We sell to battery labs and pilot lines that build pouch cells by hand, and they keep asking for a bench-top vacuum heat sealer. It has to make the ordinary top and side seals in air. Smaller cells, up to 170 mm tall with their pocket, soak upright in its vacuum after filling. After the first charge it also has to let the gas out of the cell's gas pocket and close the cell at −95 kPa. Cells are up to 160 × 160 × 8 mm with a pocket about 70 mm long, and the shortest measure 70 mm from edge to seam. The film is two layers of 0.11 mm. The seam must be at least 4 mm wide, pressed at 0.6 MPa or more, with up to 200 °C available within 5 minutes of switching on. Operators have both hands on the cell when they start a seal, and they want to watch it under vacuum.

They work seated, so the seam can't be more than 250 mm above the bench. The bench is 1,200 × 800 mm, and the whole thing should stay under 60 kg. Labs have a 220 V, 10 A socket, air or argon at 6 to 8 bar, and their own vacuum pump and fume extraction, all on 8 mm hose. Panel spares are 48 × 48 mm controllers and 22 mm buttons. Old electrolyte is acid and full of solvent, and it must not reach the pump. Nobody may get a finger under anything that moves, even if the controller goes wrong. The lid must stay up by itself.

We'd build about 100 a year, and I want parts and labour under €4,000. We're a general machinery firm: turning, milling, sheet metal, welding and assembly in house. Coating, casting, moulding, extrusion, printing, grinding and circuit boards come from suppliers nearby.

**Design reasoning**

**What the brief asks in numbers**

- For the final seal, film up to 160 mm wide calls for bars 200 long. A 5 mm land gives 1,000 mm² of seam, so 0.6 MPa needs 600 N.
- Inside the seal's centre line the lid covers 355 × 295 mm. At −95 kPa that is 0.095 × 355 × 295 = 9.9 kN.
- I leave room for a 180 × 180 × 10 cell.

**Decisions**

1. **Two units side by side.** The controls need a cabinet of 400 × 200 × 300, or 24 litres. Under a 370 × 310 chamber that is a layer 209 mm high, which would lift the seam from 219 to 428 mm, against a limit of 250. Behind the chamber, the open lid would hide the screen. So the cabinet stands to the left, joined by hoses and cables, and a pedal starts the seal.

2. **A box of screwed plates.** The chamber's floor is 16 mm and its walls 15 mm, in anodised 6061.
   - Milling floor and walls from one block would start with 32 kg of metal to keep under 10 kg. A casting needs a pattern and a check for porosity. Plates need neither, which serves the cost aim.
   - The plates of chamber and lid come to about 6.5 million mm³, or 18 kg. The same sections in steel weigh 51 kg and would break the 60 kg limit.
   - As a supported plate, the floor sees about 0.38 × 0.095 × 280² / 16² = 11 MPa before its holes are counted.

3. **The press pulls from below.** A cylinder on the lid would take the place of the window and load the hinges. One inside the chamber would sit in solvent vapour and could leak air into the vacuum. A compact 40 mm cylinder therefore hangs under the floor and pushes a steel yoke down. Two 16 mm rods pull the upper beam after it, and the force closes through the floor.
   - At 6 bar it gives 1,257 mm² × 0.6 = 754 N. The air under the two rods takes back 402 × 0.095 = 38 N, leaving 716 N.
   - The piston stands under the middle of the bars, and the yoke floats on it, so the cylinder takes no side load.
   - The land's middle lies 9.5 mm in front of the rods. In air that makes 7.2 N·m, which two bushes in each guide carry, 41 mm apart from middle to middle.

4. **Hot bars on cold supports.** The bars are brass, each with an 800 W cartridge.
   - Bar and steel carrier take about 80 kJ to reach 180 °C, or 100 s at 800 W. Two heaters and the controls draw 1,700 W, or 7.7 A.
   - PEEK barriers 12 mm thick pass about 0.25 × 0.0048 / 0.012 × 120 = 12 W each. Disc springs keep the joint tight as the PEEK grows and creeps.
   - The aluminium beam grows 0.3 mm between its rods when 50 K warmer, so its left seat is a slot 0.8 mm longer than the rod's diameter.

5. **Even pressure and a set gap.** A silicone cushion in the lower bar evens the pressure along the seam and over the tabs. Collars on the rods meet threaded stop nuts with 0.1 mm left between bar and cushion, less than the 0.22 mm of two films. One turn of the nuts changes the gap by 1 mm.

6. **Opening the gas pocket.** Five 3 mm needles come down 53 mm behind the land, within a 70 mm pocket. A 25 mm cylinder gives 295 N; I allow 150 N for piercing. A sprung stripper covers the points and pulls the film off them.

7. **Where the liquid goes.** A polypropylene trough under the needles drains through the rear wall into a trap, which the pump line also crosses. The pot holds 49 mm × 707 mm² = 35 ml below its dip tube.

8. **A lid that lands on the rim.** Latches squeeze the 8 mm seal cord by 15%. Vacuum then brings the lid down 1.2 mm onto the rim, and the squeeze is 30%. The hinge pins sink in slots; in round holes the rear of the lid would hang on its hinges.
   - The 8 mm toughened pane sees about 19 MPa (0.32 × 0.095 × 201² / 8²).
   - Two 150 N gas springs, 37 mm from the hinge axis, give 11 N·m against about 9 from the open lid.

9. **Holding cells of every size.** A fence slides along the tray and stands 184 to 59 mm from the land. The tray drops 10 mm for thick cells. A pressure plate keeps the cell flat, and a sprung holder stands it upright while it soaks. A closed plate would hide 140 mm of a 160 mm cell, so six openings of 20 × 42 go through it, with bevelled edges toward the film.

10. **Guarding.** A sheet skirt, clear shields and a base plate close off the yokes. The shut lid guards bars and needles. A safety relay reads two channels of the lid's switch and feeds both head valves, so the controller can't bring a head down with the lid up. The head valves have no manual override, since a press on one would do just that. A pilot check valve holds the bar up if the air fails. The vent valve opens without current, so a power cut frees the lid.

**How each family is made at 100 a year**

- Box plates, beam and pedestal: milled from plate. No screw hole runs through the box into the vacuum.
- Skirt and cabinet: laser cut, bent, welded and powder coated, with clinch nuts where no spanner reaches. No press tools.
- Rods, guides, stop nuts and trap pot: turned.
- Bar carriers: milled, then ground parallel within 0.01 mm.
- Trough and holder: milled from plastic plate, since 100 a year won't pay for moulds. The tray is routed from laminate.
- Bought: cylinders, valves, latches, gas springs, heaters, feedthroughs, instruments and pedal.

**Order of assembly**

1. Screw the walls together and to the floor, with sealant; add ports and feedthroughs.
2. Fit guides with bushes and seals, stop nuts and cylinders.
3. Clamp the collars on the press rods, insert all four rods, tapered ends first, and add the yokes.
4. Fit upper bar, lower bar and their leads, then trough and piercer head. Shim the bars parallel and set the stops.
5. Add tray, pressure plate, holder, skirt, hinge forks, trap, rim seal and hot-surface sign.
6. Build, glaze and hang the lid; snap on the gas springs.
7. Weld, coat and equip the cabinet, then finish wiring and piping both units.
8. Close the base. Test earthing, leak rate and seam print.

**Check against the brief**

- Cells 160 × 160 × 8, shortest 70: met; the fence covers 184 to 59 mm, the plate's studs leave 196 mm of width, and the tray drops 10 mm.
- Seam 4 mm wide: met, 5 mm.
- Top and side seals in air: met up to 196 mm, the width between the pressure plate's studs. Missed along cell and pocket of the largest size, 160 + 70 = 230 mm: bars, beam, tray and pressure plate must grow, with the studs further apart.
- Gas pocket: met for reach, as the needles stand 53 mm into its 70. The 150 N allowed for piercing is to be tested.
- 0.6 MPa: to be tested. The cylinder gives 0.72 MPa at 6 bar under vacuum, before seal friction, but the stops may take part of it; they can then be set lower.
- 200 °C within 5 minutes: about 2 minutes without losses; to be tested.
- −95 kPa: the pane's 19 MPa is well within the 120 MPa of toughened glass. The lid's top around the window and the leak rate are to be tested.
- Seam height: met, 219 mm.
- Bench: met, about 1,010 × 710 of 1,200 × 800 mm with hose loops and the latches' swing, which leaves room for the mains plug. For service, the cabinet's door swings out over the bench's front edge.
- 60 kg: estimated at 50 kg; to be weighed.
- Socket, gas, hoses and panel spares: met, with 7.7 of 10 A, cylinders for 10 bar on a supply of 8 at most, 8 mm push-in ports, 48 × 48 controllers and 22 mm buttons.
- Both hands on the cell at the start: missed. The pedal needs no hand, but the lid must be shut first, so fence and pressure plate hold the cell instead. I must ask the buyer if that will do.
- Soaking upright: met, with 188 mm above the holder's floor for cells of 170.
- Watching the cell: partly met. While it soaks it is seen at a slant, as the holder stands beside the window; during the final seal it is seen through the pressure plate's openings, 49 of the 224 cm² that the plate covers. A trial must show that the plate still keeps the cell flat. Whether the buyer's users see enough this way is still to be asked; if not, the plate needs larger openings or a clear material.
- Lid stays up: missed once a spring fails. Two new springs hold it, with 11 N·m against about 9; one alone, or two that have lost a fifth of their force, won't. A ratchet stay must carry the lid alone wherever a finger fits under it, and run free below that, so that latches and vacuum can still land it; its release, held by the second hand, keeps that hand off the rim. The stay's place, teeth and strength have to be worked out.
- Electrolyte kept from the pump: missed for solvent vapour, which passes the trap. Liquid stays in the pot if it is emptied in time; mist is to be tested. A cold trap, still to be sized, must stand before the pump, and a level switch must shut the vacuum valve before the pot is full. Where the switch sits has to be worked out, and how it acts on the valve, as the controller's eight inputs are taken. How long the anodised trap head and the stainless pot bear the acid is to be tested; if too briefly, they must be made of polypropylene like the trough.
- Fingers: met for the yokes; missed for the driven heads if a valve sticks with the lid up. The lid is moved by hand and can still pinch at its rim, and with the lid up the hot bars can be touched. Each head's down line needs a second valve, without override and fed by the safety relay, that empties it when the lid lifts; the up lines keep their air, so both heads still rise at a stop or power cut. The piercer needs a pilot check too, since a stuck valve would let out the air that holds it up. The place, hoses and wiring of these valves have to be worked out. Insulating covers must leave only land and cushion bare; how thick they must be to stay safe to touch, and how they clear leads and cell, has to be worked out too. The gap between land and cushion has to stay open for a gas-filled pocket, so a hot-surface sign on the front wall warns of it.
- €4,000: not costed. Plain plates, tool-free sheet work and bought units serve it.

**Trade-offs I accept**

- The lid must be lowered even for seals in air, which slows them.
- The cushion's own give may use up the 0.12 mm between film and stops. The seam print will show it.
- The trough bends about 0.3 mm under the needles.
- A bar must be unbolted to change its heater.
- The rod seals need a film of grease every month.

**Open points**

The model that follows lacks the ratchet stay, the cold trap, the level switch, the heads' second valves, the piercer's pilot check, the bars' covers, and the longer bars with their beam, tray and pressure plate. All of them are needed before its release, as are the buyer's answers and a costing that includes them.

design.py (build123d, millimetres) builds the pieces and their assembly, and ends with product, the parts list, where each made piece names the folder of its shop programs. Its other words: bodies: what moves as one, the first standing still; joins: how the copies of a body hold; joints: a tree, each at 0 in the pose drawn; stops: copies that meet at the end of a range; loops: pins that close a linkage; followers: pushed along until they touch; springs: their two ends; order: each copy with the way it comes from, and how far; show: about six seconds of the product at work; along: threaded on before the wire is fixed; carries: the load of its use; yearly: how many are made in a year; spec: the ratings, loads, sizes and flows of such a product; drives: what moves each axis; tools: tool points with their payload; harnesses: wires and cables with their ends, holds and runs, cut to length. Part 1 of 7:

FILE: design.py
"""Vacuum heat sealer for pouch cells: chamber with 200 mm bars, control cabinet and pedal."""

from math import acos, asin, atan2, cos, degrees, hypot, radians, sin, tan

from build123d import *


UP, DOWN, RIGHT, LEFT, BACK, FRONT = (0, 0, 1), (0, 0, -1), (1, 0, 0), (-1, 0, 0), (0, 1, 0), (0, -1, 0)
SIDES = (1, -1)  # right, left

# Screws and ports
PITCH = {3: 0.5, 4: 0.7, 5: 0.8, 6: 1, 8: 1.25}
CLEARANCE = {3: 3.4, 4: 4.5, 5: 5.5, 6: 6.6, 8: 9}
COUNTERBORE = {3: 6.5, 4: 8, 5: 10, 6: 11, 8: 15}
CAP_HEAD = {3: (5.5, 2.5), 4: (7, 3), 5: (8.5, 4), 6: (10, 5), 8: (13, 6)}  # ISO 4762: head, key
NUT_M4 = 4, 7, 3.2  # ISO 4032: thread, flats, height
G14, G18, M5_PORT = (13.16, 1.337), (9.73, 0.907), (5, 0.8)  # ISO 228 G1/4 and G1/8: diameter, pitch
DRILL_POINT, TWIST_DRILL_POINT, LEAD_IN, PORT_DEPTH = 140, 118, 0.5, 12.5
SEAL_SEAT_W, SEAL_SEAT_DEPTH = 2.7, 1.5  # for O-rings of cord 2 under a flange

# Chamber
WIDTH, DEPTH, WALL, WALL_H, FLOOR_T, EDGE = 370, 310, 15, 87, 16, 0.5
FOOT_D, FOOT_H, FOOT_INSET, FOOT_WEB = 32, 10, 30, 4
SKIRT_H, SKIRT_T = 96, 2
BASE_T = 2  # the plate that closes the skirt from below
SKIRT_Z = FOOT_H + BASE_T
HALF, INNER = WIDTH / 2, WIDTH / 2 - WALL
FLOOR_Z = SKIRT_Z + SKIRT_H + SKIRT_T
DECK = FLOOR_Z + FLOOR_T
RIM = DECK + WALL_H
SLOT_L, SLOT_H, SLOT_Z = 130, 30, 86
OPENING_W, OPENING_H, OPENING_Z = 170, 54, 65  # in the skirt's back
GUARD_SIZE, GUARD_T, GUARD_SCREWS, WASHER_T = (182, 84), 2, (110, 70), 0.8
REAR_HOSE_X, REAR_HOLE_D = 104, 12  # the chamber hose leaves beside the guard
SHIELD_SIZE, SHIELD_T, SHIELD_Z = (162, 52), 3, 81  # a clear shield behind each slot
SHIELD_STUDS, SHIELD_STUD_L = [(s * u, v) for s in SIDES for u, v in ((73, 17), (30, -18))], 12  # their flush heads lie under the coat
BUNDLE_GROMMET, HOSE_GROMMET = (15, 22), (6, 9)  # bore and hole, in the left shield
CORNER_PLATE, CORNER_LEG, CORNER_SCREW, FOOT_PLATE, FOOT_PLATE_T = 66, 20, (56, 19), 46, 4
WALL_SCREW_Z, WALL_SINK, PLATE_SINK, PLATE_THREAD = (13, WALL_H - 13), 8, 7, 12.5
SIDE_SCREW_Y, END_SCREW_X = (35, 115, 195, 275), (-135, -45, 45, 135)
PLATE_SCREWS = [(s * (HALF - WALL / 2), y) for s in SIDES for y in SIDE_SCREW_Y]
PLATE_SCREWS += [(x, y) for y in (WALL / 2, DEPTH - WALL / 2) for x in END_SCREW_X]
BOND_T = 0.7  # one screw of each wall, and those of the base, have a serrated washer, which earths them through their coat
BONDED = [(s * (HALF - WALL / 2), SIDE_SCREW_Y[1]) for s in SIDES] + [(END_SCREW_X[1], y) for y in (WALL / 2, DEPTH - WALL / 2)]
CORD, GROOVE_W, GROOVE_DEPTH, GROOVE_R = 8, 10.6, 5.6, 7  # squeezed 15% by the latches, and 30% where the vacuum lands the lid on the rim
VACUUM_PORT, VACUUM_DROP, VACUUM_REACH, VACUUM_TURN = (124, 168), 44, 24, 10  # the elbow ends in front of the press yoke
VACUUM_STUB, FILTER_STUB = 9, 5  # the port is tapped through, for the elbow and a filter
SMALL_PORTS, SMALL_PORT_DEPTH = [(-145, 160), (-145, 182)], 7  # sensing and vent, tapped from both faces
FEEDTHROUGHS, FEED_THREAD, FEED_H, CABLE_D = [(-115, 95), (-115, 55)], (20, 1.5), 16, 8  # heaters, sensors
FEED_STUB, POTTING_D, FEED_PINS, FEED_PIN_R, FEED_PIN_D, FEED_PIN_SUNK = 11, 14, (5, 4), 4, 1.6, 3
FEED_NOSE, FEED_NOSE_H, FEED_COUPLING = (18, 1), 16, 9  # a socket for a sealed plug stands above the deck
ANGLE_PLUG_H, ANGLE_PLUG_Z, ANGLE_PLUG_OUT, ANGLE_PLUG_TURNS = 19, 11, 22, (90, 50)  # from the top of that socket
CABLE_HOLES = [(y, 36) for y in (105, 65)]  # y, z in the skirt's left side: heaters, sensors
GLAND_THREAD, GLAND_STUB, SENSOR_BUNDLE_D = (20, 1.5), 9, 8.5

# Lid
LID_WALL_H, LID_TOP_T, LID_GAP, LID_OPEN = 110, 12, 1.2, 36
LID_H = LID_WALL_H + LID_TOP_T
LID_SCREW_Z = (10, LID_WALL_H / 2, LID_WALL_H - 10)
WINDOW_W, WINDOW_D, WINDOW_Y, WINDOW_R = 216, 200, 129, 5
PANE_T, PANE_LAP, PANE_PLAY, GASKET_T, GASKET_SQUEEZED = 8, 7, 1.5, 2, 1.6  # the gaskets are of 50 Shore A
REBATE = WINDOW_W + 2 * (PANE_LAP + PANE_PLAY), WINDOW_D + 2 * (PANE_LAP + PANE_PLAY), WINDOW_R + PANE_PLAY
FRAME_RIM, FRAME_T, FRAME_SINK = 21, 12, 6
FRAME_SCREWS = [(s * (WINDOW_W / 2 + 15), y) for s in SIDES for y in (-75, 0, 75)]
FRAME_SCREWS += [(x, s * (WINDOW_D / 2 + 15)) for s in SIDES for x in (-80, 0, 80)]
HINGE_X, HINGE_OUT, HINGE_DOWN = 140, 12, 6
HINGE_W, HINGE_GAP, HINGE_R, HINGE_PIN, HINGE_LEAF, HINGE_SINK = 24, 13, 9, 8, 10, 2
TONGUE, HINGE_WASHER_T, HEEL, HEEL_Z, HEEL_SEAT_T, HINGE_FILLET = 10.8, 1, 13, -11, 6, 5.5
HINGE_FLOAT, HINGE_SLOT = LID_GAP + 0.3, HINGE_PIN + 0.1  # the pins sink in slots, so that the vacuum lands the lid on the rim all round
FORK_SCREW_Z, LUG_SCREW_Z, LUG_ROOT, LUG_WAIST = (-28, -42), (28, 42), 12, 17  # from the hinge axis
HINGE_Y, HINGE_Z = DEPTH + HINGE_OUT, RIM - HINGE_DOWN
LID_LANDED = LID_OPEN + round(degrees(LID_GAP / HINGE_Y), 2)
BOW_D, BOW_SPAN, BOW_H, BOW_R, BOW_Z = 9, 92, 33, 14, 33
BOW_PLATE, BOW_SCREW_X = (150, 22, 3.5), 63
REED_SIZE, REED_T, REED_PITCH = (26, 20), 7, 16  # the lid's safety switch and its magnet
REED_Y, REED_Z, MAGNET_Z = 28, RIM - REED_SIZE[1] / 2, 12  # on the left wall, beside the latch: 3.2 apart when shut, and off before the lid's front gapes 12
EDGE_EARTH, LID_EARTH = (20, FLOOR_T / 2), (90, 14)  # x, z on the backs of floor and lid: a wire bonds the lid across its lined bushes
CARRY_Y, CARRY_Z, CARRY_PITCH, CARRY_SEAT = 126, 199, 144, 4
SIGN_SIDE, SIGN_T, SIGN_Z = 50, 0.5, 165  # on the front wall, between the latches

# Gas springs
BLOCK_L, BLOCK_W, BLOCK_T, BLOCK_PITCH, BLOCK_SINK = 40, 18, 12, 28, 4
BALL_D, BALL_OUT = 10, 21
STRUT_LOW, STRUT_HIGH = (256, 155), (267, 84)  # y, z on the chamber and on the lid
STRUT_D, STRUT_ROD_D, STRUT_NECK, STRUT_END, STRUT_GUIDE, STRUT_STROKE, STRUT_RESERVE = 18, 8, 19, 119, 12, 40, 3
STRUT_X = HALF + BLOCK_T + BALL_OUT

# Latches; places are y, z from the middle of the latch's base
LATCH_X, LATCH_Z, LATCH_HOLES = 146, 196, 16
LATCH_PIVOT, LATCH_TRUNNION, LATCH_OPEN = (-19, 8), (-17, -9), 100
BAIL_L, BAIL_W, BAIL_D, BAIL_TAIL = 45, 23, 4, 11
BAIL_ANGLES = (67, 124)  # right, left: forward from upright
KEEPER_Z, KEEPER_HOLES = 13, 12

# Sealing head
BAR_L, BAR_D, BAR_H, LAND, RELIEF = 200, 24, 25, 5, 6
BAR_X, ROD_Y, SEAM_Z = 15, 218, 219
BAR_Y = ROD_Y - BAR_D / 2
PRESS_DOWN, PRESS_UP, LEAST_GAP = 15, 5, 0.1  # the stops keep the bare bar off the cushion; two films of 0.11 take the whole force
CUSHION_W, CUSHION_PROUD, ANVIL_LIP = 6, 1, 1.5
DOVETAIL_DEPTH, DOVETAIL_ANGLE = 2, 76  # the cushion's groove
DOVETAIL_W = CUSHION_W + 2 * DOVETAIL_DEPTH / tan(radians(DOVETAIL_ANGLE))
HEATER_D, HEATER_L, HEATER_Y, HEATER_Z = 8, 198, 9.5, 15.5  # from the bar's front and land
HEATER_SCREW_X, CARRIER_SCREW_X = (-81, 0, 81), (-68, 0, 68)
BAR_SCREW_X, BAR_SCREW_Y, BAR_SINK = (-90, -30, 30, 90), 18, 4.5
CUT_OUT_X, CUT_OUT_PITCH, CUT_OUT_EAR, CUT_OUT_H, BAR_EARTH_X = -60, 24, 0.6, 11, -20  # on the bar's back
CUT_OUT_R, SHROUD_SIZE, SHROUD_WALL, SHROUD_L = 8, (10, 6), 1, 6
SHROUD_Z = CUT_OUT_H - SHROUD_SIZE[1] / 2 - 0.5
LEAD_NOSE = 5  # the potted end of a heater or feedthrough
POTTING_L = FEED_H + FLOOR_T + FEED_NOSE_H
PROBE_THREAD, PROBE_TIP = 4, 8  # of a thermocouple
LUG_T, BASE_EARTHS = 0.8, [(-160, 76), (-143, 76)]  # ring terminals; earth screws under the floor, for the heater cable and for the bars
LEAD_CLIP_X, PEDESTAL_CLIP_Z, FLOOR_CLIP_AT = -70, 36, (-112, 165)
CLIP_BORES, CLIP_T, CLIP_W, CLIP_OFF = (6, 8), 0.8, 8, 6  # for the sleeved leads of one bar (5.4) and of both (7.3)
LINER_T, LINER_W = 1.2, 11  # the cushion of those clips stands out past the band's edges
TERMINAL_SIZE, TERMINAL_HOLES, TERMINAL_EAR, TERMINAL_WAYS, TERMINAL_PITCH = (34, 18, 12), 42, 3, 6, 5  # behind beam and pedestal
CARRIER_T, BARRIER_T = 10, 12
STACK = BAR_H + CARRIER_T + BARRIER_T
BEAM_L, BEAM_D, BEAM_T, CARRIER_GRIP, LOCK_Z = 294, 36, 18, 10, 13.5
DISC_D, DISC_BORE, DISC_T, DISC_CONE, DISCS = 10, 5.2, 0.5, 0.1, 2  # nested under each carrier screw, they keep about 550 N on the barrier as it grows and creeps
DISC_SEAT_D, DISC_STACK = DISC_D + 1, DISCS * DISC_T + DISC_CONE
NOTCH_X, NOTCH_W, NOTCH_D, NOTCH_R = -112, 15, 18, 4.5
LAND_Z = SEAM_Z + LEAST_GAP + PRESS_DOWN
BEAM_Z = LAND_Z + STACK
ROD_X, ROD_D, ROD_SINK, ROD_PLAY = 135, 16, 8.5, 0.04
ROD_SEAT = 2.5  # the rods are located in bores of their beams
ROD_TAPER, ROD_TAPER_ANGLE = 2.5, 15  # leads the lower ends through the rod seals
BEAM_FLOAT = 0.8  # the left press rod slides in its seat as the warm beam grows
BEAM_SCREW = {"thread": 8, "shoulder": 10, "grip": 12, "head": 3, "play": 0.05}  # holds the beam on that rod
PEDESTAL_L, PEDESTAL_FOOT, PEDESTAL_FOOT_T, PEDESTAL_HOLE_Y = 188, 48, 8, 19
PEDESTAL_H = SEAM_Z - STACK - DECK
PEDESTAL_SCREWS = [(x, -PEDESTAL_HOLE_Y) for x in (-85, -45, 45, 85)]  # all in front of the beam, so that the lower bar comes out alone
DOWELS, DOWEL_D, DOWEL_L, DOWEL_PLAY = [(x, -PEDESTAL_HOLE_Y) for x in (-70, 70)], 4, 12, 0.03  # locate the pedestal
GUIDE_H, GUIDE_FLANGE_T, GUIDE_SPIGOT_L, SPIGOT_GAP, GLAND_L, WIPER_W, WIPER_T = 50, 8, 12, 0.2, 3, 3, 3
PRESS_GUIDE = {"rod": ROD_D, "body": 28, "spigot": 26, "flange": 48, "circle": 40, "bush": 15, "cord": 2.5}
COLLAR_D, COLLAR_T, COLLAR_SCREW, COLLAR_SEAT = 34, 13, 12, 4.5
STOP_THREAD, STOP_THREAD_L, STOP_RELIEF = (PRESS_GUIDE["body"], 1), 18, 3  # a turn of the stop nuts alters the least gap by 1
STOP_NUT_D, STOP_NUT_T, STOP_PROUD, TOMMY_D, TOMMY_DEPTH, TOMMY_HOLES = 36, 8, 2, 3, 2.5, 12
CYLINDER_SINK, CYLINDER_CAP = 9, 6
# Compact cylinders with a magnet. ports: under the floor; sunk: the rod's end in its yoke
PRESS_CYLINDER = {"bore": 40, "stroke": 25, "length": 61, "piston": 20, "side": 52, "square": 40, "screw": 5, "port": G18, "ports": (11, 46),
                  "rod": 16, "nose": 7, "sunk": 9, "thread": 8, "shoulder": 10, "grip": 4, "head": 3}
SENSOR_D, SENSOR_L, SENSOR_IN, SENSOR_Z = 4, 20, 2.6, (36, 11)  # in the cylinders' grooves: press down, piercer up
FLOOR_HOSE_CLIP = (-135, 132)
YOKE_W, YOKE_T, YOKE_PLAY, YOKE_FLOAT, SPOT_PLAY = 50, 16, 0.5, 0.3, 1
YOKE_RECESS = 56, 4  # under the cylinder: length, depth
YOKE_Z = FLOOR_Z - PRESS_CYLINDER["length"] - PRESS_CYLINDER["nose"] + PRESS_CYLINDER["sunk"] - PRESS_UP

# Piercer
PIERCE_X, PIERCE_Y, PIERCE_ROD_D, PIERCE_STROKE = 120, 271, 8, 20
PIERCE_BEAM_L, PIERCE_BEAM_D, PIERCE_BEAM_T, PIERCE_BEAM_Z, PIERCE_SINK = 254, 26, 12, 266, 4.5
PIERCE_GUIDE = {"rod": PIERCE_ROD_D, "body": 18, "spigot": 16, "flange": 38, "circle": 30, "bush": 12, "cord": 2}
PIERCE_CYLINDER = {"bore": 25, "stroke": PIERCE_STROKE, "length": 51, "piston": 10, "side": 40, "square": 28, "screw": 4, "port": M5_PORT, "ports": (11, 36),
                   "rod": 10, "nose": 6, "sunk": 0, "thread": 5, "shoulder": 6, "grip": 12}
PIERCE_YOKE_W, PIERCE_YOKE_T = 16, 12
PIERCE_YOKE_Z = FLOOR_Z - PIERCE_CYLINDER["length"] - PIERCE_CYLINDER["nose"]
NEEDLE_X, NEEDLE_Y, NEEDLE_D, NEEDLE_L, NEEDLE_POINT, NEEDLE_TIP = (-56, -28, 0, 28, 56), 264, 3, 33, 5, 0.1
STRIP_L, STRIP_D, STRIP_T, STRIP_SCREW_X = 124, 12, 12, (-42, 42)
STRIPPER_L, STRIPPER_D, STRIPPER_T, STRIPPER_X, STRIPPER_BEVEL, NEEDLE_PLAY = 156, 16, 10, (-70, 70), 2, 1.5
STRIPPER_SCREW = {"thread": 5, "shoulder": 6, "grip": 40}
STRIPPER_HOLE_D, SPRING_SEAT_T = 6.4, 1
SPRING_D, SPRING_WIRE, SPRING_COILS, SPRING_FREE = 8.5, 0.8, 12, 35  # each gives 5 N at rest and 12 N with the needles down
SPRING_L = STRIPPER_SCREW["grip"] - PIERCE_BEAM_T - SPRING_SEAT_T
STRIPPER_Z = PIERCE_BEAM_Z + PIERCE_BEAM_T - STRIPPER_SCREW["grip"]
TROUGH_L, TROUGH_D, TROUGH_H, TROUGH_SLOT, TROUGH_SINK = 170, 20, 25, (136, 8, 14), 4.5  # it gives 0.3 under the needles' 150 N
BREATHERS, BREATHER_PITCH, BREATHER_D, BREATHER_DOWN = 4, 28, 4, 4  # keep the slot at the chamber's pressure while a pouch covers it
DRAIN_D, DRAIN_THREAD_L, DRAIN_SEAL, DRAIN_TURN = 6, 7, 8, 20  # the trough drains through the rear wall into the trap; the seal's bore
PILLAR_X, PILLAR_FLATS, PILLAR_STUD, PILLAR_H = (-75, 75), 12, 8.5, SEAM_Z - 1 - TROUGH_H - DECK

# Tray; y is counted from its rear edge, along the slope
TRAY_W, TRAY_D, TRAY_T, TRAY_Y, TRAY_SLOPE, TRAY_DROP, TRAY_CORNER = 220, 180, 10, 199, 4, 10, 14
PLATEN_W, PLATEN_D, PLATEN_T, PLATEN_Y, PLATEN_LIFT = 216, 140, 8, -82, 16
KEYHOLE_D, KEYHOLE_SHIFT, LIP_GROOVE = 21, 20, (11, 3.5)  # for the left wing nuts and the lips of the fence
SIGHT_SIZE, SIGHT_X, SIGHT_Y = (20, 42), (-42, 0, 42), 39  # openings in the pressure plate, beside its handle and the lips' grooves
STUDS, STUD_L = [(x, y) for x in (100, -100) for y in (-57.5, 57.5)], 40
FENCE_L, FENCE_W, FENCE_T, FENCE_LIP, FENCE_PLAY = 26, 9, 2.5, 3, 0.4
FENCE_Y, FENCE_TRAVEL = FENCE_T - TRAY_D, 125  # its lips stand 184 to 59 from the sealing land, for cells 60 to 180 long
FENCE_SCREW, FENCE_X, FENCE_SCREW_Y, FENCE_PITCH = 3, (-20, 20), 14, 12  # two screws in each slider keep the lips abreast
NUT_BAR_L, NUT_BAR_W, NUT_BAR_T = 56, 24, 3
CHEEK_X, CHEEK_Y, CHEEK_L, CHEEK_T, CHEEK_H = 75, -112, 100, 10, 40
CHEEK_SCREW_Y, CLAMP_Y, CLAMP_DOWN = (-30, 30), (-40, 40), 29
CLAMPS = [(y, -CLAMP_DOWN - y * tan(radians(TRAY_SLOPE))) for y in CLAMP_Y]  # level, so that the tray has its slope at both ends of the slots
BRACKET_T, BRACKET_H, BRACKET_FOOT, BRACKET_SCREWS = 3, 56, 26, [(18, -25), (18, 25)]
HOLDER_AT, HOLDER_SIZE, HOLDER_CHEEK, HOLDER_FLOOR = (152.5, 130), (34, 120, 60), 4, 9  # a cell of 180 stands beside the press guide and behind the swing of the lid
HOLDER_SCREWS = [(-9, y) for y in (-20, 20)]
LEAF_W, LEAF_T, LEAF_R, LEAF_FOOT, LEAF_RISE, LEAF_FLARE, LEAF_BENDS = 60, 0.3, 1.5, (-16, -1), 40, 23, (70, 60)  # 1 N for each mm of cell; the mouth is 14 wide
LEAF_HEM = 3  # the leg behind its rolled end

# Liquid trap, on the rear wall
TRAP_X, TRAP_Z, TRAP_W, TRAP_D, TRAP_H = -90, 137, 60, 58, 55
TRAP_PORT_Z, TRAP_SCREW_X, TRAP_SCREW_Z, TRAP_SINK = 34, (-18, 18), 47.5, 16
POT_D, POT_H, POT_BORE, POT_FLOOR, POT_THREAD, POT_NECK, POT_RELIEF, POT_KNURL = 45, 75, 30, 4, (36, 1.5), 12, 4.5, 25
RISER_D, RISER_CLIP_Z, RISER_SPACER = 8, 8, 30  # the hose from the skirt up to the trap is clipped off the rear wall
RISER_CLIP_X = REAR_HOSE_X + CLIP_OFF + RISER_D / 2
DIP_X, DIP_D, DIP_BORE, DIP_L, DIP_SEAT_D, DIP_SEAT_L, DIP_Z = 9, 10, 6, 40, 8, 8, POT_NECK + 6
DRAIN_X, DRAIN_Z = TRAP_X + DIP_X, TRAP_Z + TRAP_PORT_Z  # over the dip tube

# Cabinet; places are counted from its lower left front corner
CABINET_AT = (-778, 42, 3)
CAB_W, CAB_D, CAB_H, CAB_T = 400, 200, 300, 1.5
JAMB, LINTEL, DOOR_GAP, DOOR_RIM = 11, 13, 2, 18
DOOR_X, DOOR_Z = JAMB + DOOR_GAP, LINTEL + DOOR_GAP
PIVOT_AT, PIVOT_D, BOSS_D, DOOR_OPEN = (22, 9), 6, 10, 95
PIVOT_FLATS, PIVOT_STUD, PIVOT_RELIEF = 8, 8, 1.5
PIVOT_WASHER_T = 0.8  # door and stay ride on washers, and have as much end play above them
BOSS_H = DOOR_Z - CAB_T - PIVOT_WASHER_T
STOP_W, STOP_H = 22, 200
STAY_LUG, STAY_PIN, STAY_Z, STAY_W = (100, 11), (200, 33), 30, 14
STAY_LUG_SIZE, STAY_BRACKET, STAY_BRACKET_T, STAY_FOOT = (40, 16.5, 4), (50, 24), 2, 16
STAY_SCREW_X = [s * (STAY_BRACKET[0] + STAY_FOOT) / 2 for s in SIDES]
LOOM_BAR_X, LOOM_BAR_Y, LOOM_BAR_Z, LOOM_BAR_W, DOOR_EARTH_Z = 26, 38, (80, 225), 12, 208
LOOM_D, LOOM_CLIP_Y, LOOM_CLIP_Z = 12, 113, (165, 110)  # the clips of the door's loom, on the left side
COLUMN_X, ROW_Z = (62, 132), (225, 149, 85)
CONTROLLERS = [(COLUMN_X[0], ROW_Z[0]), (COLUMN_X[0], ROW_Z[1])]
VACUUM_METER, GAUGE = (COLUMN_X[1], ROW_Z[0]), (COLUMN_X[1], ROW_Z[1])
START_BUTTON, STOP_BUTTON = (COLUMN_X[0], ROW_Z[2]), (COLUMN_X[1], ROW_Z[2])
CONTROLLER_CUT, METER_CUT, GAUGE_CUT, BUTTON_CUT = 45, 36, 40.3, 22.3  # IEC 61554 48 x 48; IEC 60947-5-1 22 mm
KEY_W, KEY_H = 3.2, 24.1  # IEC 60947-5-1: the notch that keeps a button from turning
COAT_ROOM = 0.3  # the cut-outs are so much larger before the powder coat
KEY_L = 2.4  # of the lug on a button
SCREEN, SCREEN_SIZE, SCREEN_CUT = (239, 206), (128, 102), (119, 93)
CONTROLLER_L, METER_L, SCREEN_L, CONTACT_L, GAUGE_L, GAUGE_SOCKET = 75, 32, 30, 44, 28, 15  # behind the door's face
# Terminals on the backs of the instruments, x and y from terminal 1 on
CONTROLLER_TERMINALS = [(x, y) for x in (-12, 12) for y in (14, 7, 0, -7, -14)]
METER_TERMINALS, SCREEN_TERMINALS = [(x, -12) for x in (-6, -2, 2, 6)], [(x, -38) for x in (-30, -25, -20, -15, -10)]
CONTACT_TERMINALS = [(x, y) for x in (-7, 7) for y in (15, -15)]
LOCK, LOCK_SIZE, LOCK_CUT, SPINDLE_UP = (344, 147), (30, 122), (24, 100), 36
EARTH_SCREWS = [(29, 186), (29, 15)]  # y, z on the right side
SERRATED_T = 0.5  # of the earth screws' washers; in sheet a first nut holds the screw, and a second the ring terminal
EARTH_SEAT = SERRATED_T + NUT_M4[2]
SENSOR_SOCKET, PEDAL_SOCKET, HEATER_SOCKET = (64, 80), (100, 80), (66, 33)
SMALL_SOCKET, LARGE_SOCKET = {"thread": 20, "flange": 34}, {"thread": 28, "flange": 43}
TWO_PIN_SOCKET = {"thread": 16, "flange": 34}  # the pedal's plug fits no other socket
SOCKET_OUT, SOCKET_IN, PLUG_L = 5, 19, 44
SENSING_BULKHEAD, PUMP_BULKHEAD, VENT_BULKHEAD = (140, 105), (110, 44), (135, 70)
GAS_Y, GAS_Z, EXTENSION_L, EXTENSION_FLATS, EXTENSION_HOLE_D = 165, (44, 90), 80, 17, 21  # the ports of vacuum and vent valve reach out through the side
INLET_AT, INLET_CUT, INLET_DEPTH, INLET_SCREW = (163, 46), (28, 48), 22, 20  # IEC 60320 C14, on the left side
VENT_Y, VENT_Z, VENT_SIZE, VENT_PITCH, VENTS = 66, (80, 220), (64, 4), 12, 9  # air in below and out above, for 45 W of losses; on the left side
PAD_INSET = 35
TIE_H = 4.5  # of a tie mount

# Mounting plate
PANEL_AT, PANEL_SIZE, PANEL_T, PANEL_OFF = (195, 150), (356, 268), 2, 10
PANEL_SCREWS = [(x, z) for x in (28, 362) for z in (23, 277)]
PANEL_Y = CAB_D - PANEL_OFF - PANEL_T
RAILS, RAIL_H = [(167, 199, 242), (152, 60, 204)], 7.5  # x, z, length; IEC 60715 TH35
DUCTS, DUCT_W, DUCT_H = {"Top": (169, 271, 230, 0), "Middle": (212, 127, 316, 0), "Side": (30, 199, 110, 90)}, 25, 40  # x, z, length, turn
FIXING_INSET, ENTRY_H, END_STOP_W, DUCT_PITCH, DUCT_BEAD = 20, 13, 6, 12.5, 0.6
DUCT_Y = PANEL_Y - DUCT_H / 2
# Rail units: width, height, shoulder, nose, depth; terminals above and below, and their pitch
UNITS = {
    "Breaker": ((36, 81, 44, 45, 68), (2, 2), 18),
    "Control breaker": ((18, 81, 44, 45, 68), (1, 1), 18),
    "Contactor": ((36, 81, 44, 45, 60), (5, 5), 6.8),
    "Power supply": ((52.5, 90, 30, 45, 51), (2, 2), 7.5),
    "PLC": ((72, 90, 40, 45, 55), (10, 7), 5),
    "Solid state relay": ((22.5, 76, 75, 45, 90), (4, 0), 5.2),
    "Earth block": ((27, 43, 26, 24, 34), (5, 0), 5.2),
    "Neutral block": ((24, 43, 26, 24, 34), (4, 0), 5.2),
    "Supply block": ((27, 43, 26, 24, 34), (6, 0), 4.2),
    "Fuse block": ((8, 60, 26, 36, 50), (1, 1), 6),
    "Safety relay": ((22.5, 76, 75, 45, 90), (5, 5), 4.2),
}
RAIL_UNITS = [{"Breaker-1": 70.5, "Control breaker-1": 97.5, "Contactor-1": 124.5, "Power supply-1": 176, "PLC-1": 245.5},
              {"Solid state relay-1": 68, "Solid state relay-2": 96.5, "Earth block-1": 125.5, "Neutral block-1": 151, "Supply block-1": 176.5, "Supply block-2": 203.5,
               "Fuse block-1": 221, "Safety relay-1": 236.25}]
BOARD_AT, BOARD_SIZE, BOARD_T, BOARD_HOLES, BOARD_OFF = (331, 201), (76, 90), 1.6, (68, 82), 8
BOARD_TERMINALS = {"J1": (-10, -39, 7), "J2": (9, 39, 2), "J3": (-9, 39, 2), "J4": (19.5, -39, 3)}  # x, y, ways: inputs; press; piercer; vacuum and vent
GAS_VALVES, GAS_VALVE_HOLES = [(302, z) for z in GAS_Z], 34  # vacuum, vent
GAS_VALVE_L, GAS_PORT_H = 40, PANEL_Y - GAS_Y
VALVE_WATTS = {"PRESS": 3, "PIERCE": 3, "VACUUM": 6, "VENT": 6}

# Air set, on the cabinet
MANIFOLD_AT, MANIFOLD_SIZE, GALLERY_X, GALLERY_Z = (370, 121), (60, 70, 23), 21, 12
MANIFOLD_SCREWS = [(x, y) for x in (-10.5, 10.5) for y in (-29, 29)]
VALVE_Y, VALVE_H, VALVE_PORTS = (-11.5, 11.5), 36, [(-9, -3), (9, 3)]
VALVE_SCREWS = [(-20, 7), (20, -7)]
COIL_X, COIL_PLUG_OUT, COIL_PLUG_Z = -64, 24, 18
ELBOW_TURN = -22  # about z, from +x
SMALL_ELBOW = {"thread": G18, "tube": 6, "body": 10.5, "rise": 19, "reach": 17}
LARGE_ELBOW = {"thread": G14, "tube": 8, "body": 14.5, "rise": 14, "reach": 23}
FLOOR_ELBOW = {"thread": G18, "tube": 6, "body": 10.5, "rise": 22, "reach": 17}
HOSE_ENTRIES = [(FLOOR_HOSE_CLIP[1], BUNDLE_GROMMET), *[(y, HOSE_GROMMET) for _, y in SMALL_PORTS]]  # cylinders, sensing, vent
HOSE_ENTRY_Z = FLOOR_Z - FLOOR_ELBOW["rise"]
DOOR_ELBOW = {"thread": G18, "tube": 6, "body": 10.5, "rise": 12, "reach": 17}
DRAIN_ELBOW = {**LARGE_ELBOW, "thread": G18}
PRESS_THROTTLE = {"thread": G18, "tube": 6, "body": 12, "rise": 13, "reach": 22, "pilot": 18}
PIERCE_THROTTLE = {"thread": M5_PORT, "tube": 6, "body": 10, "rise": 16, "reach": 20}
BULKHEAD_OUT, FITTING_L, PILOT_D = 16, 20, 4
COIL_GROMMETS, COIL_GROMMET_D = [(326, 104), (312, 116)], 8
REGULATOR_OUT, REGULATOR_Y, REGULATOR_Z, REGULATOR_SIDE = 33, 128, 226, 44
NECK_THREAD, NECK_Z, BOWL_THREAD = (30, 1.5), 22, (33, 1.5)
HANGER_W, HANGER_H, HANGER_T, HANGER_SCREW_Y, HANGER_SCREW_Z = 40, 24, 2, (-12, 12), 16
CLIP_Y, CLIP_Z, CLIP_OUT = 98, (246, 180), 9.5
SLIDE_L, SLIDE_TRAVEL, INLET_TURN = 52, 6, 40

# Pedal
PEDAL_AT, PEDAL_TURN, PEDAL_W, PEDAL_L = (-260, -34, 0), 22, 62, 118
PEDAL_PIVOT, PEDAL_TRAVEL = (26, 17), 3
HANK_AT, HANK_R, HANK_PITCH, HANK_TURNS = (-298, 128), 40, 5.5, 4  # its cable reaches the floor, and lies coiled on the bench

# Frames of the modules
LID = Pos(0, HINGE_Y, HINGE_Z) * Rot(-LID_OPEN, 0, 0) * Pos(0, -HINGE_Y, RIM + LID_GAP - HINGE_Z)
TRAY = Pos(BAR_X, TRAY_Y, SEAM_Z) * Rot(TRAY_SLOPE, 0, 0)
CABINET = Pos(CABINET_AT)
MANIFOLD = CABINET * Pos(*MANIFOLD_AT, CAB_H)
REGULATOR = CABINET * Pos(CAB_W + REGULATOR_OUT, REGULATOR_Y, REGULATOR_Z)
PEDAL = Pos(PEDAL_AT) * Rot(0, 0, PEDAL_TURN)
BARS = [Pos(BAR_X, BAR_Y, LAND_Z), Pos(BAR_X, BAR_Y, SEAM_Z) * Rot(0, 180, 0)]  # upper, lower
CORNERS = [Pos(x, y) * Rot(0, 0, 90 * k) for k, (x, y) in enumerate([(-HALF, 0), (HALF, 0), (HALF, DEPTH), (-HALF, DEPTH)])]
CLAMP_MIDDLE = (TRAY * Pos(0, CHEEK_Y, -TRAY_T - CLAMP_DOWN)).position
BRACKETS = [Pos(BAR_X + s * (CHEEK_X + CHEEK_T / 2), CLAMP_MIDDLE.Y, DECK) * Rot(0, 0, 90 - 90 * s) for s in SIDES]
STRUT_TOP = (LID * Pos(0, *STRUT_HIGH)).position
STRUT_L = hypot(STRUT_TOP.Y - STRUT_LOW[0], STRUT_TOP.Z - STRUT_LOW[1])
STRUT_LEAN = degrees(atan2(STRUT_TOP.Y - STRUT_LOW[0], STRUT_TOP.Z - STRUT_LOW[1]))
STAY_OPEN = Vector(PIVOT_AT) + (Vector(STAY_LUG) - Vector(PIVOT_AT)).rotate(Axis.Z, -DOOR_OPEN)
STAY_SLOT = [(Vector(STAY_PIN) - Vector(at)).length for at in (STAY_LUG, STAY_OPEN)]  # door shut, door open


# ---------------------------------------------------------------- Features

ON_BASE = (Align.CENTER, Align.CENTER, Align.MIN)


def facing(at, way, x=None):
    """A place at a point, with its z along a way."""
    return Plane(at, x_dir=x or (BACK if abs(way[0]) > 0.9 else RIGHT), z_dir=way).location


def point(place, *at):
    """A point of a frame, in the frame above it."""
    return [round(v, 3) for v in (place * Pos(*at)).position]


def heading(place, way):
    """A direction of a frame, in the frame above it."""
    return [round(v, 5) for v in (place * Pos(way)).position - place.position]


def block(xs, ys, zs, mode=Mode.ADD):
    with Locations((min(xs), min(ys), min(zs))):
        Box(abs(xs[1] - xs[0]), abs(ys[1] - ys[0]), abs(zs[1] - zs[0]), align=Align.MIN, mode=mode)


def boss(at, way, d, length, mode=Mode.ADD):
    with Locations(facing(at, way)):
        Cylinder(d / 2, length, align=ON_BASE, mode=mode)


def holes(points, way, d, depth):
    with Locations(*[facing(at, way) for at in points]):
        Cylinder(d / 2, depth, align=ON_BASE, mode=Mode.SUBTRACT)


def cones(points, way, d, end_d, depth):
    with Locations(*[facing(at, way) for at in points]):
        Cone(d / 2, end_d / 2, depth, align=ON_BASE, mode=Mode.SUBTRACT)


def drilled(points, way, d, depth, angle=DRILL_POINT):
    """Blind holes that end in the drill's point."""
    holes(points, way, d, depth)
    cones([Vector(at) + Vector(way) * depth for at in points], way, d, 0, d / 2 / tan(radians(angle / 2)))


def tapped(points, way, d, depth):
    """Blind threads, drilled three pitches deeper."""
    holes(points, way, d, depth)
    drilled(points, way, round(d - PITCH[d], 1), depth + 3 * PITCH[d])


def drain_port(at, way, thickness):
    """G1/8, with the drain's bore going on through."""
    d, pitch = G18
    holes([at], way, d, DRAIN_THREAD_L)
    drilled([at], way, round(d - pitch, 1), DRAIN_THREAD_L + 1.5)
    holes([at], way, DRAIN_D, thickness)


def lead_ins(points, way, d):
    cones(points, way, d + 2 * LEAD_IN, d - 2 * LEAD_IN, 2 * LEAD_IN)


def seats(points, way, d, depth):
    """H7 bores with a lead-in."""
    holes(points, way, d, depth)
    lead_ins(points, way, d)


def counterbored(points, way, d, thickness, sink, seat=None):
    holes(points, way, CLEARANCE[d], thickness)
    holes(points, way, seat or COUNTERBORE[d], sink)


def countersunk(points, way, d, thickness):
    """For ISO 10642 heads."""
    holes(points, way, CLEARANCE[d], thickness)
    cones(points, way, 2.24 * d, d, 0.62 * d)


def outline(plane, corners):
    """A sketch through corners (u, v), or (u, v, radius) where they are rounded."""
    with BuildSketch() as sketch:
        Polygon(*[c[:2] for c in corners], align=None)
        for c in corners:
            if len(c) > 2:
                fillet(sketch.vertices().sort_by_distance((c[0], c[1], 0))[0], c[2])
    return plane * sketch.sketch


def prism(plane, corners, length, mode=Mode.ADD):
    extrude(outline(plane, corners), length, dir=plane.z_dir, mode=mode)


def turned(corners, mode=Mode.ADD):
    """A body of revolution about z, through corners (radius, z)."""
    revolve(outline(Plane.XZ, corners), Axis.Z, mode=mode)


def rounded(place, w, h, r):
    with BuildSketch() as sketch:
        if 2 * r < min(w, h):
            RectangleRounded(w, h, r)
        else:
            SlotOverall(max(w, h), min(w, h), rotation=90 * (h > w))
    return place * sketch.sketch


def pad(at, way, w, h, r, length, mode=Mode.ADD):
    """A rounded rectangle or slot, extruded along a way."""
    extrude(rounded(facing(at, way), w, h, r), length, dir=way, mode=mode)


def hexagon(at, way, flats, length, mode=Mode.ADD):
    with BuildSketch() as sketch:
        RegularPolygon(flats / 2, 6, major_radius=False)
    extrude(facing(at, way) * sketch.sketch, length, dir=way, mode=mode)


def folded(plane, path, t, length, radius=None):
    """Folded sheet: the metal lies to the left of the path; the inside radius is one thickness if not given."""
    radius = radius or t
    ways = [(Vector(b) - Vector(a)).normalized() for a, b in zip(path, path[1:])]
    lefts = [Vector(-w.Y, w.X) * t for w in ways]
    near, far = [path[0]], [tuple(Vector(path[0]) + lefts[0])[:2]]
    for k, corner in enumerate(path[1:-1]):
        outside = ways[k].cross(ways[k + 1]).Z > 0
        near.append((*corner, radius + t * outside))
        mitre = (lefts[k] + lefts[k + 1]) / (1 + ways[k].dot(ways[k + 1]))
        far.append((*tuple(Vector(corner) + mitre)[:2], radius + t * (not outside)))
    prism(plane, [*near, path[-1], tuple(Vector(path[-1]) + lefts[-1])[:2], *far[::-1]], length)


def square(side, other=None):
    return [(a * side / 2, b * (other or side) / 2) for a in SIDES for b in SIDES]


def in_row(count, pitch):
    return [(k - (count - 1) / 2) * pitch for k in range(count)]


def in_circle(count, r):
    return [point(Rot(0, 0, 360 * k / count), r, 0, 0)[:2] for k in range(count)]


def tangent(corner, r, turn):
    """Where a line from a corner touches a circle about the origin; turn 1 is the point further anticlockwise."""
    angle = atan2(corner[1], corner[0]) + turn * acos(r / hypot(*corner))
    return r * cos(angle), r * sin(angle)


def guide_screws(guide):
    return square(guide["circle"] * cos(radians(45)))


# ---------------------------------------------------------------- Base

def make_skirt():
    rear = DEPTH - SKIRT_T
    with BuildPart() as part:
        folded(Plane.XY, [(-HALF, rear), (-HALF, 0), (HALF, 0), (HALF, rear)], SKIRT_T, SKIRT_H, radius=1)
        pad((-HALF, DEPTH / 2, SLOT_Z - SKIRT_Z), RIGHT, SLOT_L, SLOT_H, SLOT_H / 2, WIDTH, Mode.SUBTRACT)
        holes([(-HALF, y, z - SKIRT_Z) for y, z in CABLE_HOLES], RIGHT, GLAND_THREAD[0] + 0.3, SKIRT_T)
        holes([(-HALF, DEPTH / 2 + u, SHIELD_Z + v - SKIRT_Z) for u, v in SHIELD_STUDS], RIGHT, 4, WIDTH)  # M4 clinch studs
    return part.part


def make_skirt_back():
    with BuildPart() as part:
        block((-HALF, HALF), (-SKIRT_T, 0), (0, SKIRT_H))
        pad((0, 0, OPENING_Z - SKIRT_Z), FRONT, OPENING_W, OPENING_H, 10, SKIRT_T, Mode.SUBTRACT)
        holes([(x, 0, OPENING_Z - SKIRT_Z + z) for x, z in square(*GUARD_SCREWS)], FRONT, 5.4, SKIRT_T)  # M4 clinch nuts
        holes([(REAR_HOSE_X, 0, FLOOR_Z - VACUUM_DROP - SKIRT_Z)], FRONT, REAR_HOLE_D, SKIRT_T)
    return part.part


def make_rear_guard():
    """Keeps fingers from the yokes; it comes off from outside, for setting the speed controllers."""
    with BuildPart() as part:
        pad((0, 0, 0), UP, *GUARD_SIZE, 5, GUARD_T)
        holes([(x, y, 0) for x, y in square(*GUARD_SCREWS)], UP, 5, GUARD_T)
    return part.part


def make_slot_shield():
    """Keeps fingers that enter the skirt's slot from the yokes."""
    with BuildPart() as part:
        pad((0, 0, 0), UP, *SHIELD_SIZE, 5, SHIELD_T)
        holes([(u, v, 0) for u, v in SHIELD_STUDS], UP, 5, SHIELD_T)
    return part.part


def make_hose_shield():
    """The left shield, through which the hoses enter."""
    with BuildPart() as part:
        add(make_slot_shield())
        for y, (_, hole) in HOSE_ENTRIES:
            holes([(y - DEPTH / 2, HOSE_ENTRY_Z - SHIELD_Z, 0)], UP, hole, SHIELD_T)
    return part.part


def make_base_plate():
    """Keeps fingers and cables from under the yokes; the feet's screws hold it."""
    with BuildPart() as part:
        pad((0, DEPTH / 2, 0), UP, WIDTH - 2 * SKIRT_T, DEPTH - 2 * SKIRT_T, 3, BASE_T)
        holes([point(c, FOOT_INSET, FOOT_INSET, 0) for c in CORNERS], UP, 7, BASE_T)
    return part.part


def make_corner_plate():
    with BuildPart() as part:
        prism(Plane.XY, [(0, 0, 3), (CORNER_PLATE, 0), (CORNER_PLATE, CORNER_LEG), (CORNER_LEG, CORNER_PLATE), (0, CORNER_PLATE)], SKIRT_T)
        holes([(*CORNER_SCREW, 0)], UP, 7, SKIRT_T)
    return part.part


def make_foot_plate():
    with BuildPart() as part:
        prism(Plane.XY, [(SKIRT_T, SKIRT_T, 2), (FOOT_PLATE, SKIRT_T), (FOOT_PLATE, FOOT_PLATE, FOOT_D / 2), (SKIRT_T, FOOT_PLATE)], FOOT_PLATE_T)
        holes([(FOOT_INSET, FOOT_INSET, 0)], UP, 8.7, FOOT_PLATE_T)  # M6 clinch nut
    return part.part


# ---------------------------------------------------------------- Chamber

def make_floor():
    with BuildPart() as part:
        block((-HALF, HALF), (0, DEPTH), (0, FLOOR_T))
        chamfer(part.edges(), EDGE)
        counterbored([(x, y, 0) for x, y in PLATE_SCREWS], UP, 6, FLOOR_T, PLATE_SINK)
        # Screw holes inside the walls are blind, so that the floor is tight.
        tapped([point(c, *CORNER_SCREW, 0) for c in CORNERS], UP, 6, 9.5)
        for guide, x, y in ((PRESS_GUIDE, ROD_X, ROD_Y), (PIERCE_GUIDE, PIERCE_X, PIERCE_Y)):
            holes([(s * x, y, FLOOR_T) for s in SIDES], DOWN, guide["spigot"] + 2 * SEAL_SEAT_W, SEAL_SEAT_DEPTH)
            seats([(s * x, y, FLOOR_T - SEAL_SEAT_DEPTH) for s in SIDES], DOWN, guide["spigot"], GUIDE_SPIGOT_L + SPIGOT_GAP - SEAL_SEAT_DEPTH)
            holes([(s * x, y, 0) for s in SIDES], UP, guide["rod"] + 1, FLOOR_T)  # its shoulder keeps the rod seal in
            tapped([(s * x + u, y + v, FLOOR_T) for s in SIDES for u, v in guide_screws(guide)], DOWN, 4, 9)
        for cylinder, x, y in ((PRESS_CYLINDER, BAR_X, ROD_Y), (PIERCE_CYLINDER, 0, PIERCE_Y)):
            tapped([(x + u, y + v, 0) for u, v in square(cylinder["square"])], UP, cylinder["screw"], 9)
        tapped([(BAR_X + x, ROD_Y + y, FLOOR_T) for x, y in PEDESTAL_SCREWS], DOWN, 5, 9)
        holes([(BAR_X + x, ROD_Y + y, FLOOR_T) for x, y in DOWELS], DOWN, DOWEL_D, DOWEL_L / 2 + 1)
        drilled([(BAR_X + x, ROD_Y + y, FLOOR_T) for x, y in DOWELS], DOWN, DOWEL_D - 0.2, DOWEL_L / 2 + 2)
        tapped([(*point(b, x, y, 0)[:2], FLOOR_T) for b in BRACKETS for x, y in BRACKET_SCREWS], DOWN, 5, 10)
        tapped([(BAR_X + x, NEEDLE_Y, FLOOR_T) for x in PILLAR_X], DOWN, 6, PILLAR_STUD + 1.5)
        tapped([(HOLDER_AT[0] + x, HOLDER_AT[1] + y, FLOOR_T) for x, y in HOLDER_SCREWS], DOWN, 4, 9)
        tapped([(EDGE_EARTH[0], DEPTH, EDGE_EARTH[1])], FRONT, 4, 9)
        tapped([(*at, 0) for at in BASE_EARTHS], UP, 4, 9)
        tapped([(*FLOOR_CLIP_AT, FLOOR_T)], DOWN, 4, 9)
        for places, (d, pitch), depth in (([VACUUM_PORT], G14, FLOOR_T), (SMALL_PORTS, G18, SMALL_PORT_DEPTH), (FEEDTHROUGHS, FEED_THREAD, PORT_DEPTH)):
            holes([(*at, 0) for at in places], UP, d, depth)
            holes([(*at, 0) for at in places], UP, round(d - pitch, 1), FLOOR_T)
        holes([(*at, FLOOR_T) for at in SMALL_PORTS], DOWN, G18[0], SMALL_PORT_DEPTH)
    return part.part


def rim_groove(x, y):
    """The seal's groove, in a wall whose origin lies at x, y of the chamber."""
    middle = Pos(-x, DEPTH / 2 - y, WALL_H)
    outer, inner = (rounded(middle, WIDTH - WALL + s * GROOVE_W, DEPTH - WALL + s * GROOVE_W, GROOVE_R + s * GROOVE_W / 2) for s in SIDES)
    extrude(outer - inner, GROOVE_DEPTH, dir=DOWN, mode=Mode.SUBTRACT)


def side_plate(side, height, screw_z, plate_z):
    """A side wall of chamber or lid; its outer face is x = 0."""
    block((0, -side * WALL), (0, DEPTH), (0, height))
    chamfer(edges().filter_by(Axis.Z), EDGE)
    counterbored([(0, y, z) for y in (WALL / 2, DEPTH - WALL / 2) for z in screw_z], (-side, 0, 0), 6, WALL, WALL_SINK)
    tapped([(-side * WALL / 2, y, plate_z) for y in SIDE_SCREW_Y], DOWN if plate_z else UP, 6, PLATE_THREAD)


def end_plate(inward, height, screw_z, plate_z):
    """A front or rear wall of chamber or lid; its outer face is y = 0."""
    block((-INNER, INNER), (0, inward * WALL), (0, height))
    for s in SIDES:
        tapped([(s * INNER, inward * WALL / 2, z) for z in screw_z], (-s, 0, 0), 6, 10.5)
    tapped([(x, inward * WALL / 2, plate_z) for x in END_SCREW_X], DOWN if plate_z else UP, 6, PLATE_THREAD)


def make_right_wall():
    with BuildPart() as part:
        side_plate(1, WALL_H, WALL_SCREW_Z, 0)
        rim_groove(HALF, 0)
        tapped([(0, CARRY_Y + s * CARRY_PITCH / 2, CARRY_Z - DECK) for s in SIDES], LEFT, 6, 9.5)
        tapped([(0, STRUT_LOW[0] + s * BLOCK_PITCH / 2, STRUT_LOW[1] - DECK) for s in SIDES], LEFT, 4, 9)
    return part.part


def make_left_wall():
    with BuildPart() as part:
        mirror(make_right_wall(), Plane.YZ)
        tapped([(0, REED_Y + s * REED_PITCH / 2, REED_Z - DECK) for s in SIDES], RIGHT, 3, 7)
    return part.part


def make_front_wall():
    with BuildPart() as part:
        end_plate(1, WALL_H, WALL_SCREW_Z, 0)
        rim_groove(0, 0)
        tapped([(s * LATCH_X + u, 0, LATCH_Z - DECK + v) for s in SIDES for u, v in square(LATCH_HOLES)], BACK, 4, 7.5)
    return part.part


def make_rear_wall():
    with BuildPart() as part:
        end_plate(-1, WALL_H, WALL_SCREW_Z, 0)
        rim_groove(0, DEPTH)
        tapped([(s * HINGE_X, 0, HINGE_Z - DECK + z) for s in SIDES for z in FORK_SCREW_Z], FRONT, 5, 9.5)
        tapped([(TRAP_X + x, 0, TRAP_Z + TRAP_SCREW_Z - DECK) for x in TRAP_SCREW_X], FRONT, 5, 9.5)
        tapped([(RISER_CLIP_X, 0, RISER_CLIP_Z)], FRONT, 4, 10.5)
        drain_port((DRAIN_X, -WALL, DRAIN_Z - DECK), BACK, WALL)
    return part.part

def make_trap_head():
    with BuildPart() as part:
        Box(TRAP_W, TRAP_D, TRAP_H, align=ON_BASE)
        holes([(0, 0, 0)], UP, POT_THREAD[0] + 2 * SEAL_SEAT_W, SEAL_SEAT_DEPTH)
        holes([(0, 0, 0)], UP, POT_THREAD[0], POT_NECK + 2.5)
        holes([(0, 0, 0)], UP, POT_THREAD[0] - POT_THREAD[1], DIP_Z)
        for s in SIDES:  # inlet and outlet each open downward into the pot
            holes([(s * TRAP_W / 2, 0, TRAP_PORT_Z)], (-s, 0, 0), G14[0], PORT_DEPTH)
            drilled([(s * TRAP_W / 2, 0, TRAP_PORT_Z)], (-s, 0, 0), 11.8, TRAP_W / 2 - DIP_X + DIP_D / 2)
            holes([(s * DIP_X, 0, DIP_Z)], UP, DIP_SEAT_D, TRAP_PORT_Z - DIP_Z)
        lead_ins([(s * DIP_X, 0, DIP_Z) for s in SIDES], UP, DIP_SEAT_D)
        holes([(DIP_X, -TRAP_D / 2, TRAP_PORT_Z)], BACK, DRAIN_D, TRAP_D / 2)
        holes([(DIP_X, -TRAP_D / 2, TRAP_PORT_Z)], BACK, DRAIN_SEAL + 4, SEAL_SEAT_DEPTH)
        counterbored([(x, TRAP_D / 2, TRAP_SCREW_Z) for x in TRAP_SCREW_X], FRONT, 5, TRAP_D, TRAP_SINK)
    return part.part


def make_trap_pot():
    """Its foot is knurled for the hand."""
    r, neck, root = POT_D / 2, POT_THREAD[0] / 2, POT_THREAD[0] / 2 - 1.1
    with BuildPart() as part:
        turned([(0, -POT_H), (r - 1, -POT_H), (r, 1 - POT_H), (r, -0.3), (r - 0.3, 0), (neck, 0), (neck, SEAL_SEAT_DEPTH), (root, SEAL_SEAT_DEPTH),
                (root, POT_RELIEF), (neck, POT_RELIEF), (neck, POT_NECK - 1.1), (root, POT_NECK), (0, POT_NECK)])
        holes([(0, 0, POT_NECK)], DOWN, POT_BORE, POT_NECK + POT_H - POT_FLOOR)
        lead_ins([(0, 0, POT_NECK)], DOWN, POT_BORE)
    return part.part


def make_dip_tube():
    """Leads the gas down into the pot, where the droplets stay behind; its press seat is knurled."""
    r, bore, seat = DIP_D / 2, DIP_BORE / 2, (DIP_SEAT_D + 0.04) / 2
    with BuildPart() as part:
        turned([(bore, -DIP_L), (r, -DIP_L), (r, 0), (seat, 0), (seat, DIP_SEAT_L - 1), (seat - 0.3, DIP_SEAT_L), (bore, DIP_SEAT_L)])
    return part.part


# ---------------------------------------------------------------- Lid

def make_lid_right():
    with BuildPart() as part:
        side_plate(1, LID_WALL_H, LID_SCREW_Z, LID_WALL_H)
        tapped([(0, STRUT_HIGH[0] + s * BLOCK_PITCH / 2, STRUT_HIGH[1]) for s in SIDES], LEFT, 4, 9)
    return part.part


def make_lid_left():
    with BuildPart() as part:
        mirror(make_lid_right(), Plane.YZ)
        tapped([(0, REED_Y + s * REED_PITCH / 2, MAGNET_Z) for s in SIDES], RIGHT, 3, 7)
    return part.part


def make_lid_front():
    with BuildPart() as part:
        end_plate(1, LID_WALL_H, LID_SCREW_Z, LID_WALL_H)
        tapped([(s * BOW_SCREW_X, 0, BOW_Z) for s in SIDES], BACK, 5, 9)
        tapped([(s * LATCH_X, 0, KEEPER_Z + k * KEEPER_HOLES / 2) for s in SIDES for k in SIDES], BACK, 4, 7.5)
    return part.part


def make_lid_rear():
    with BuildPart() as part:
        end_plate(-1, LID_WALL_H, LID_SCREW_Z, LID_WALL_H)
        tapped([(s * HINGE_X, 0, z - HINGE_DOWN - LID_GAP) for s in SIDES for z in LUG_SCREW_Z], FRONT, 5, 9.5)
        tapped([(LID_EARTH[0], 0, LID_EARTH[1])], FRONT, 4, 9)
    return part.part


def make_lid_top():
    with BuildPart() as part:
        block((-HALF, HALF), (0, DEPTH), (0, LID_TOP_T))
        chamfer(part.edges(), EDGE)
        pad((0, WINDOW_Y, 0), UP, WINDOW_W, WINDOW_D, WINDOW_R, LID_TOP_T, Mode.SUBTRACT)
        pad((0, WINDOW_Y, LID_TOP_T), DOWN, *REBATE, GASKET_SQUEEZED, Mode.SUBTRACT)
        counterbored([(x, y, LID_TOP_T) for x, y in PLATE_SCREWS], DOWN, 6, LID_TOP_T, PLATE_SINK)
        tapped([(x, WINDOW_Y + y, LID_TOP_T) for x, y in FRAME_SCREWS], DOWN, 4, 7.5)
    return part.part


def make_window_frame():
    with BuildPart() as part:
        pad((0, 0, 0), UP, WINDOW_W + 2 * FRAME_RIM, WINDOW_D + 2 * FRAME_RIM, WINDOW_R, FRAME_T)
        pad((0, 0, 0), UP, WINDOW_W, WINDOW_D, WINDOW_R, FRAME_T, Mode.SUBTRACT)
        pad((0, 0, 0), UP, *REBATE, PANE_T + GASKET_SQUEEZED, Mode.SUBTRACT)
        counterbored([(x, y, FRAME_T) for x, y in FRAME_SCREWS], DOWN, 4, FRAME_T, FRAME_SINK)
    return part.part
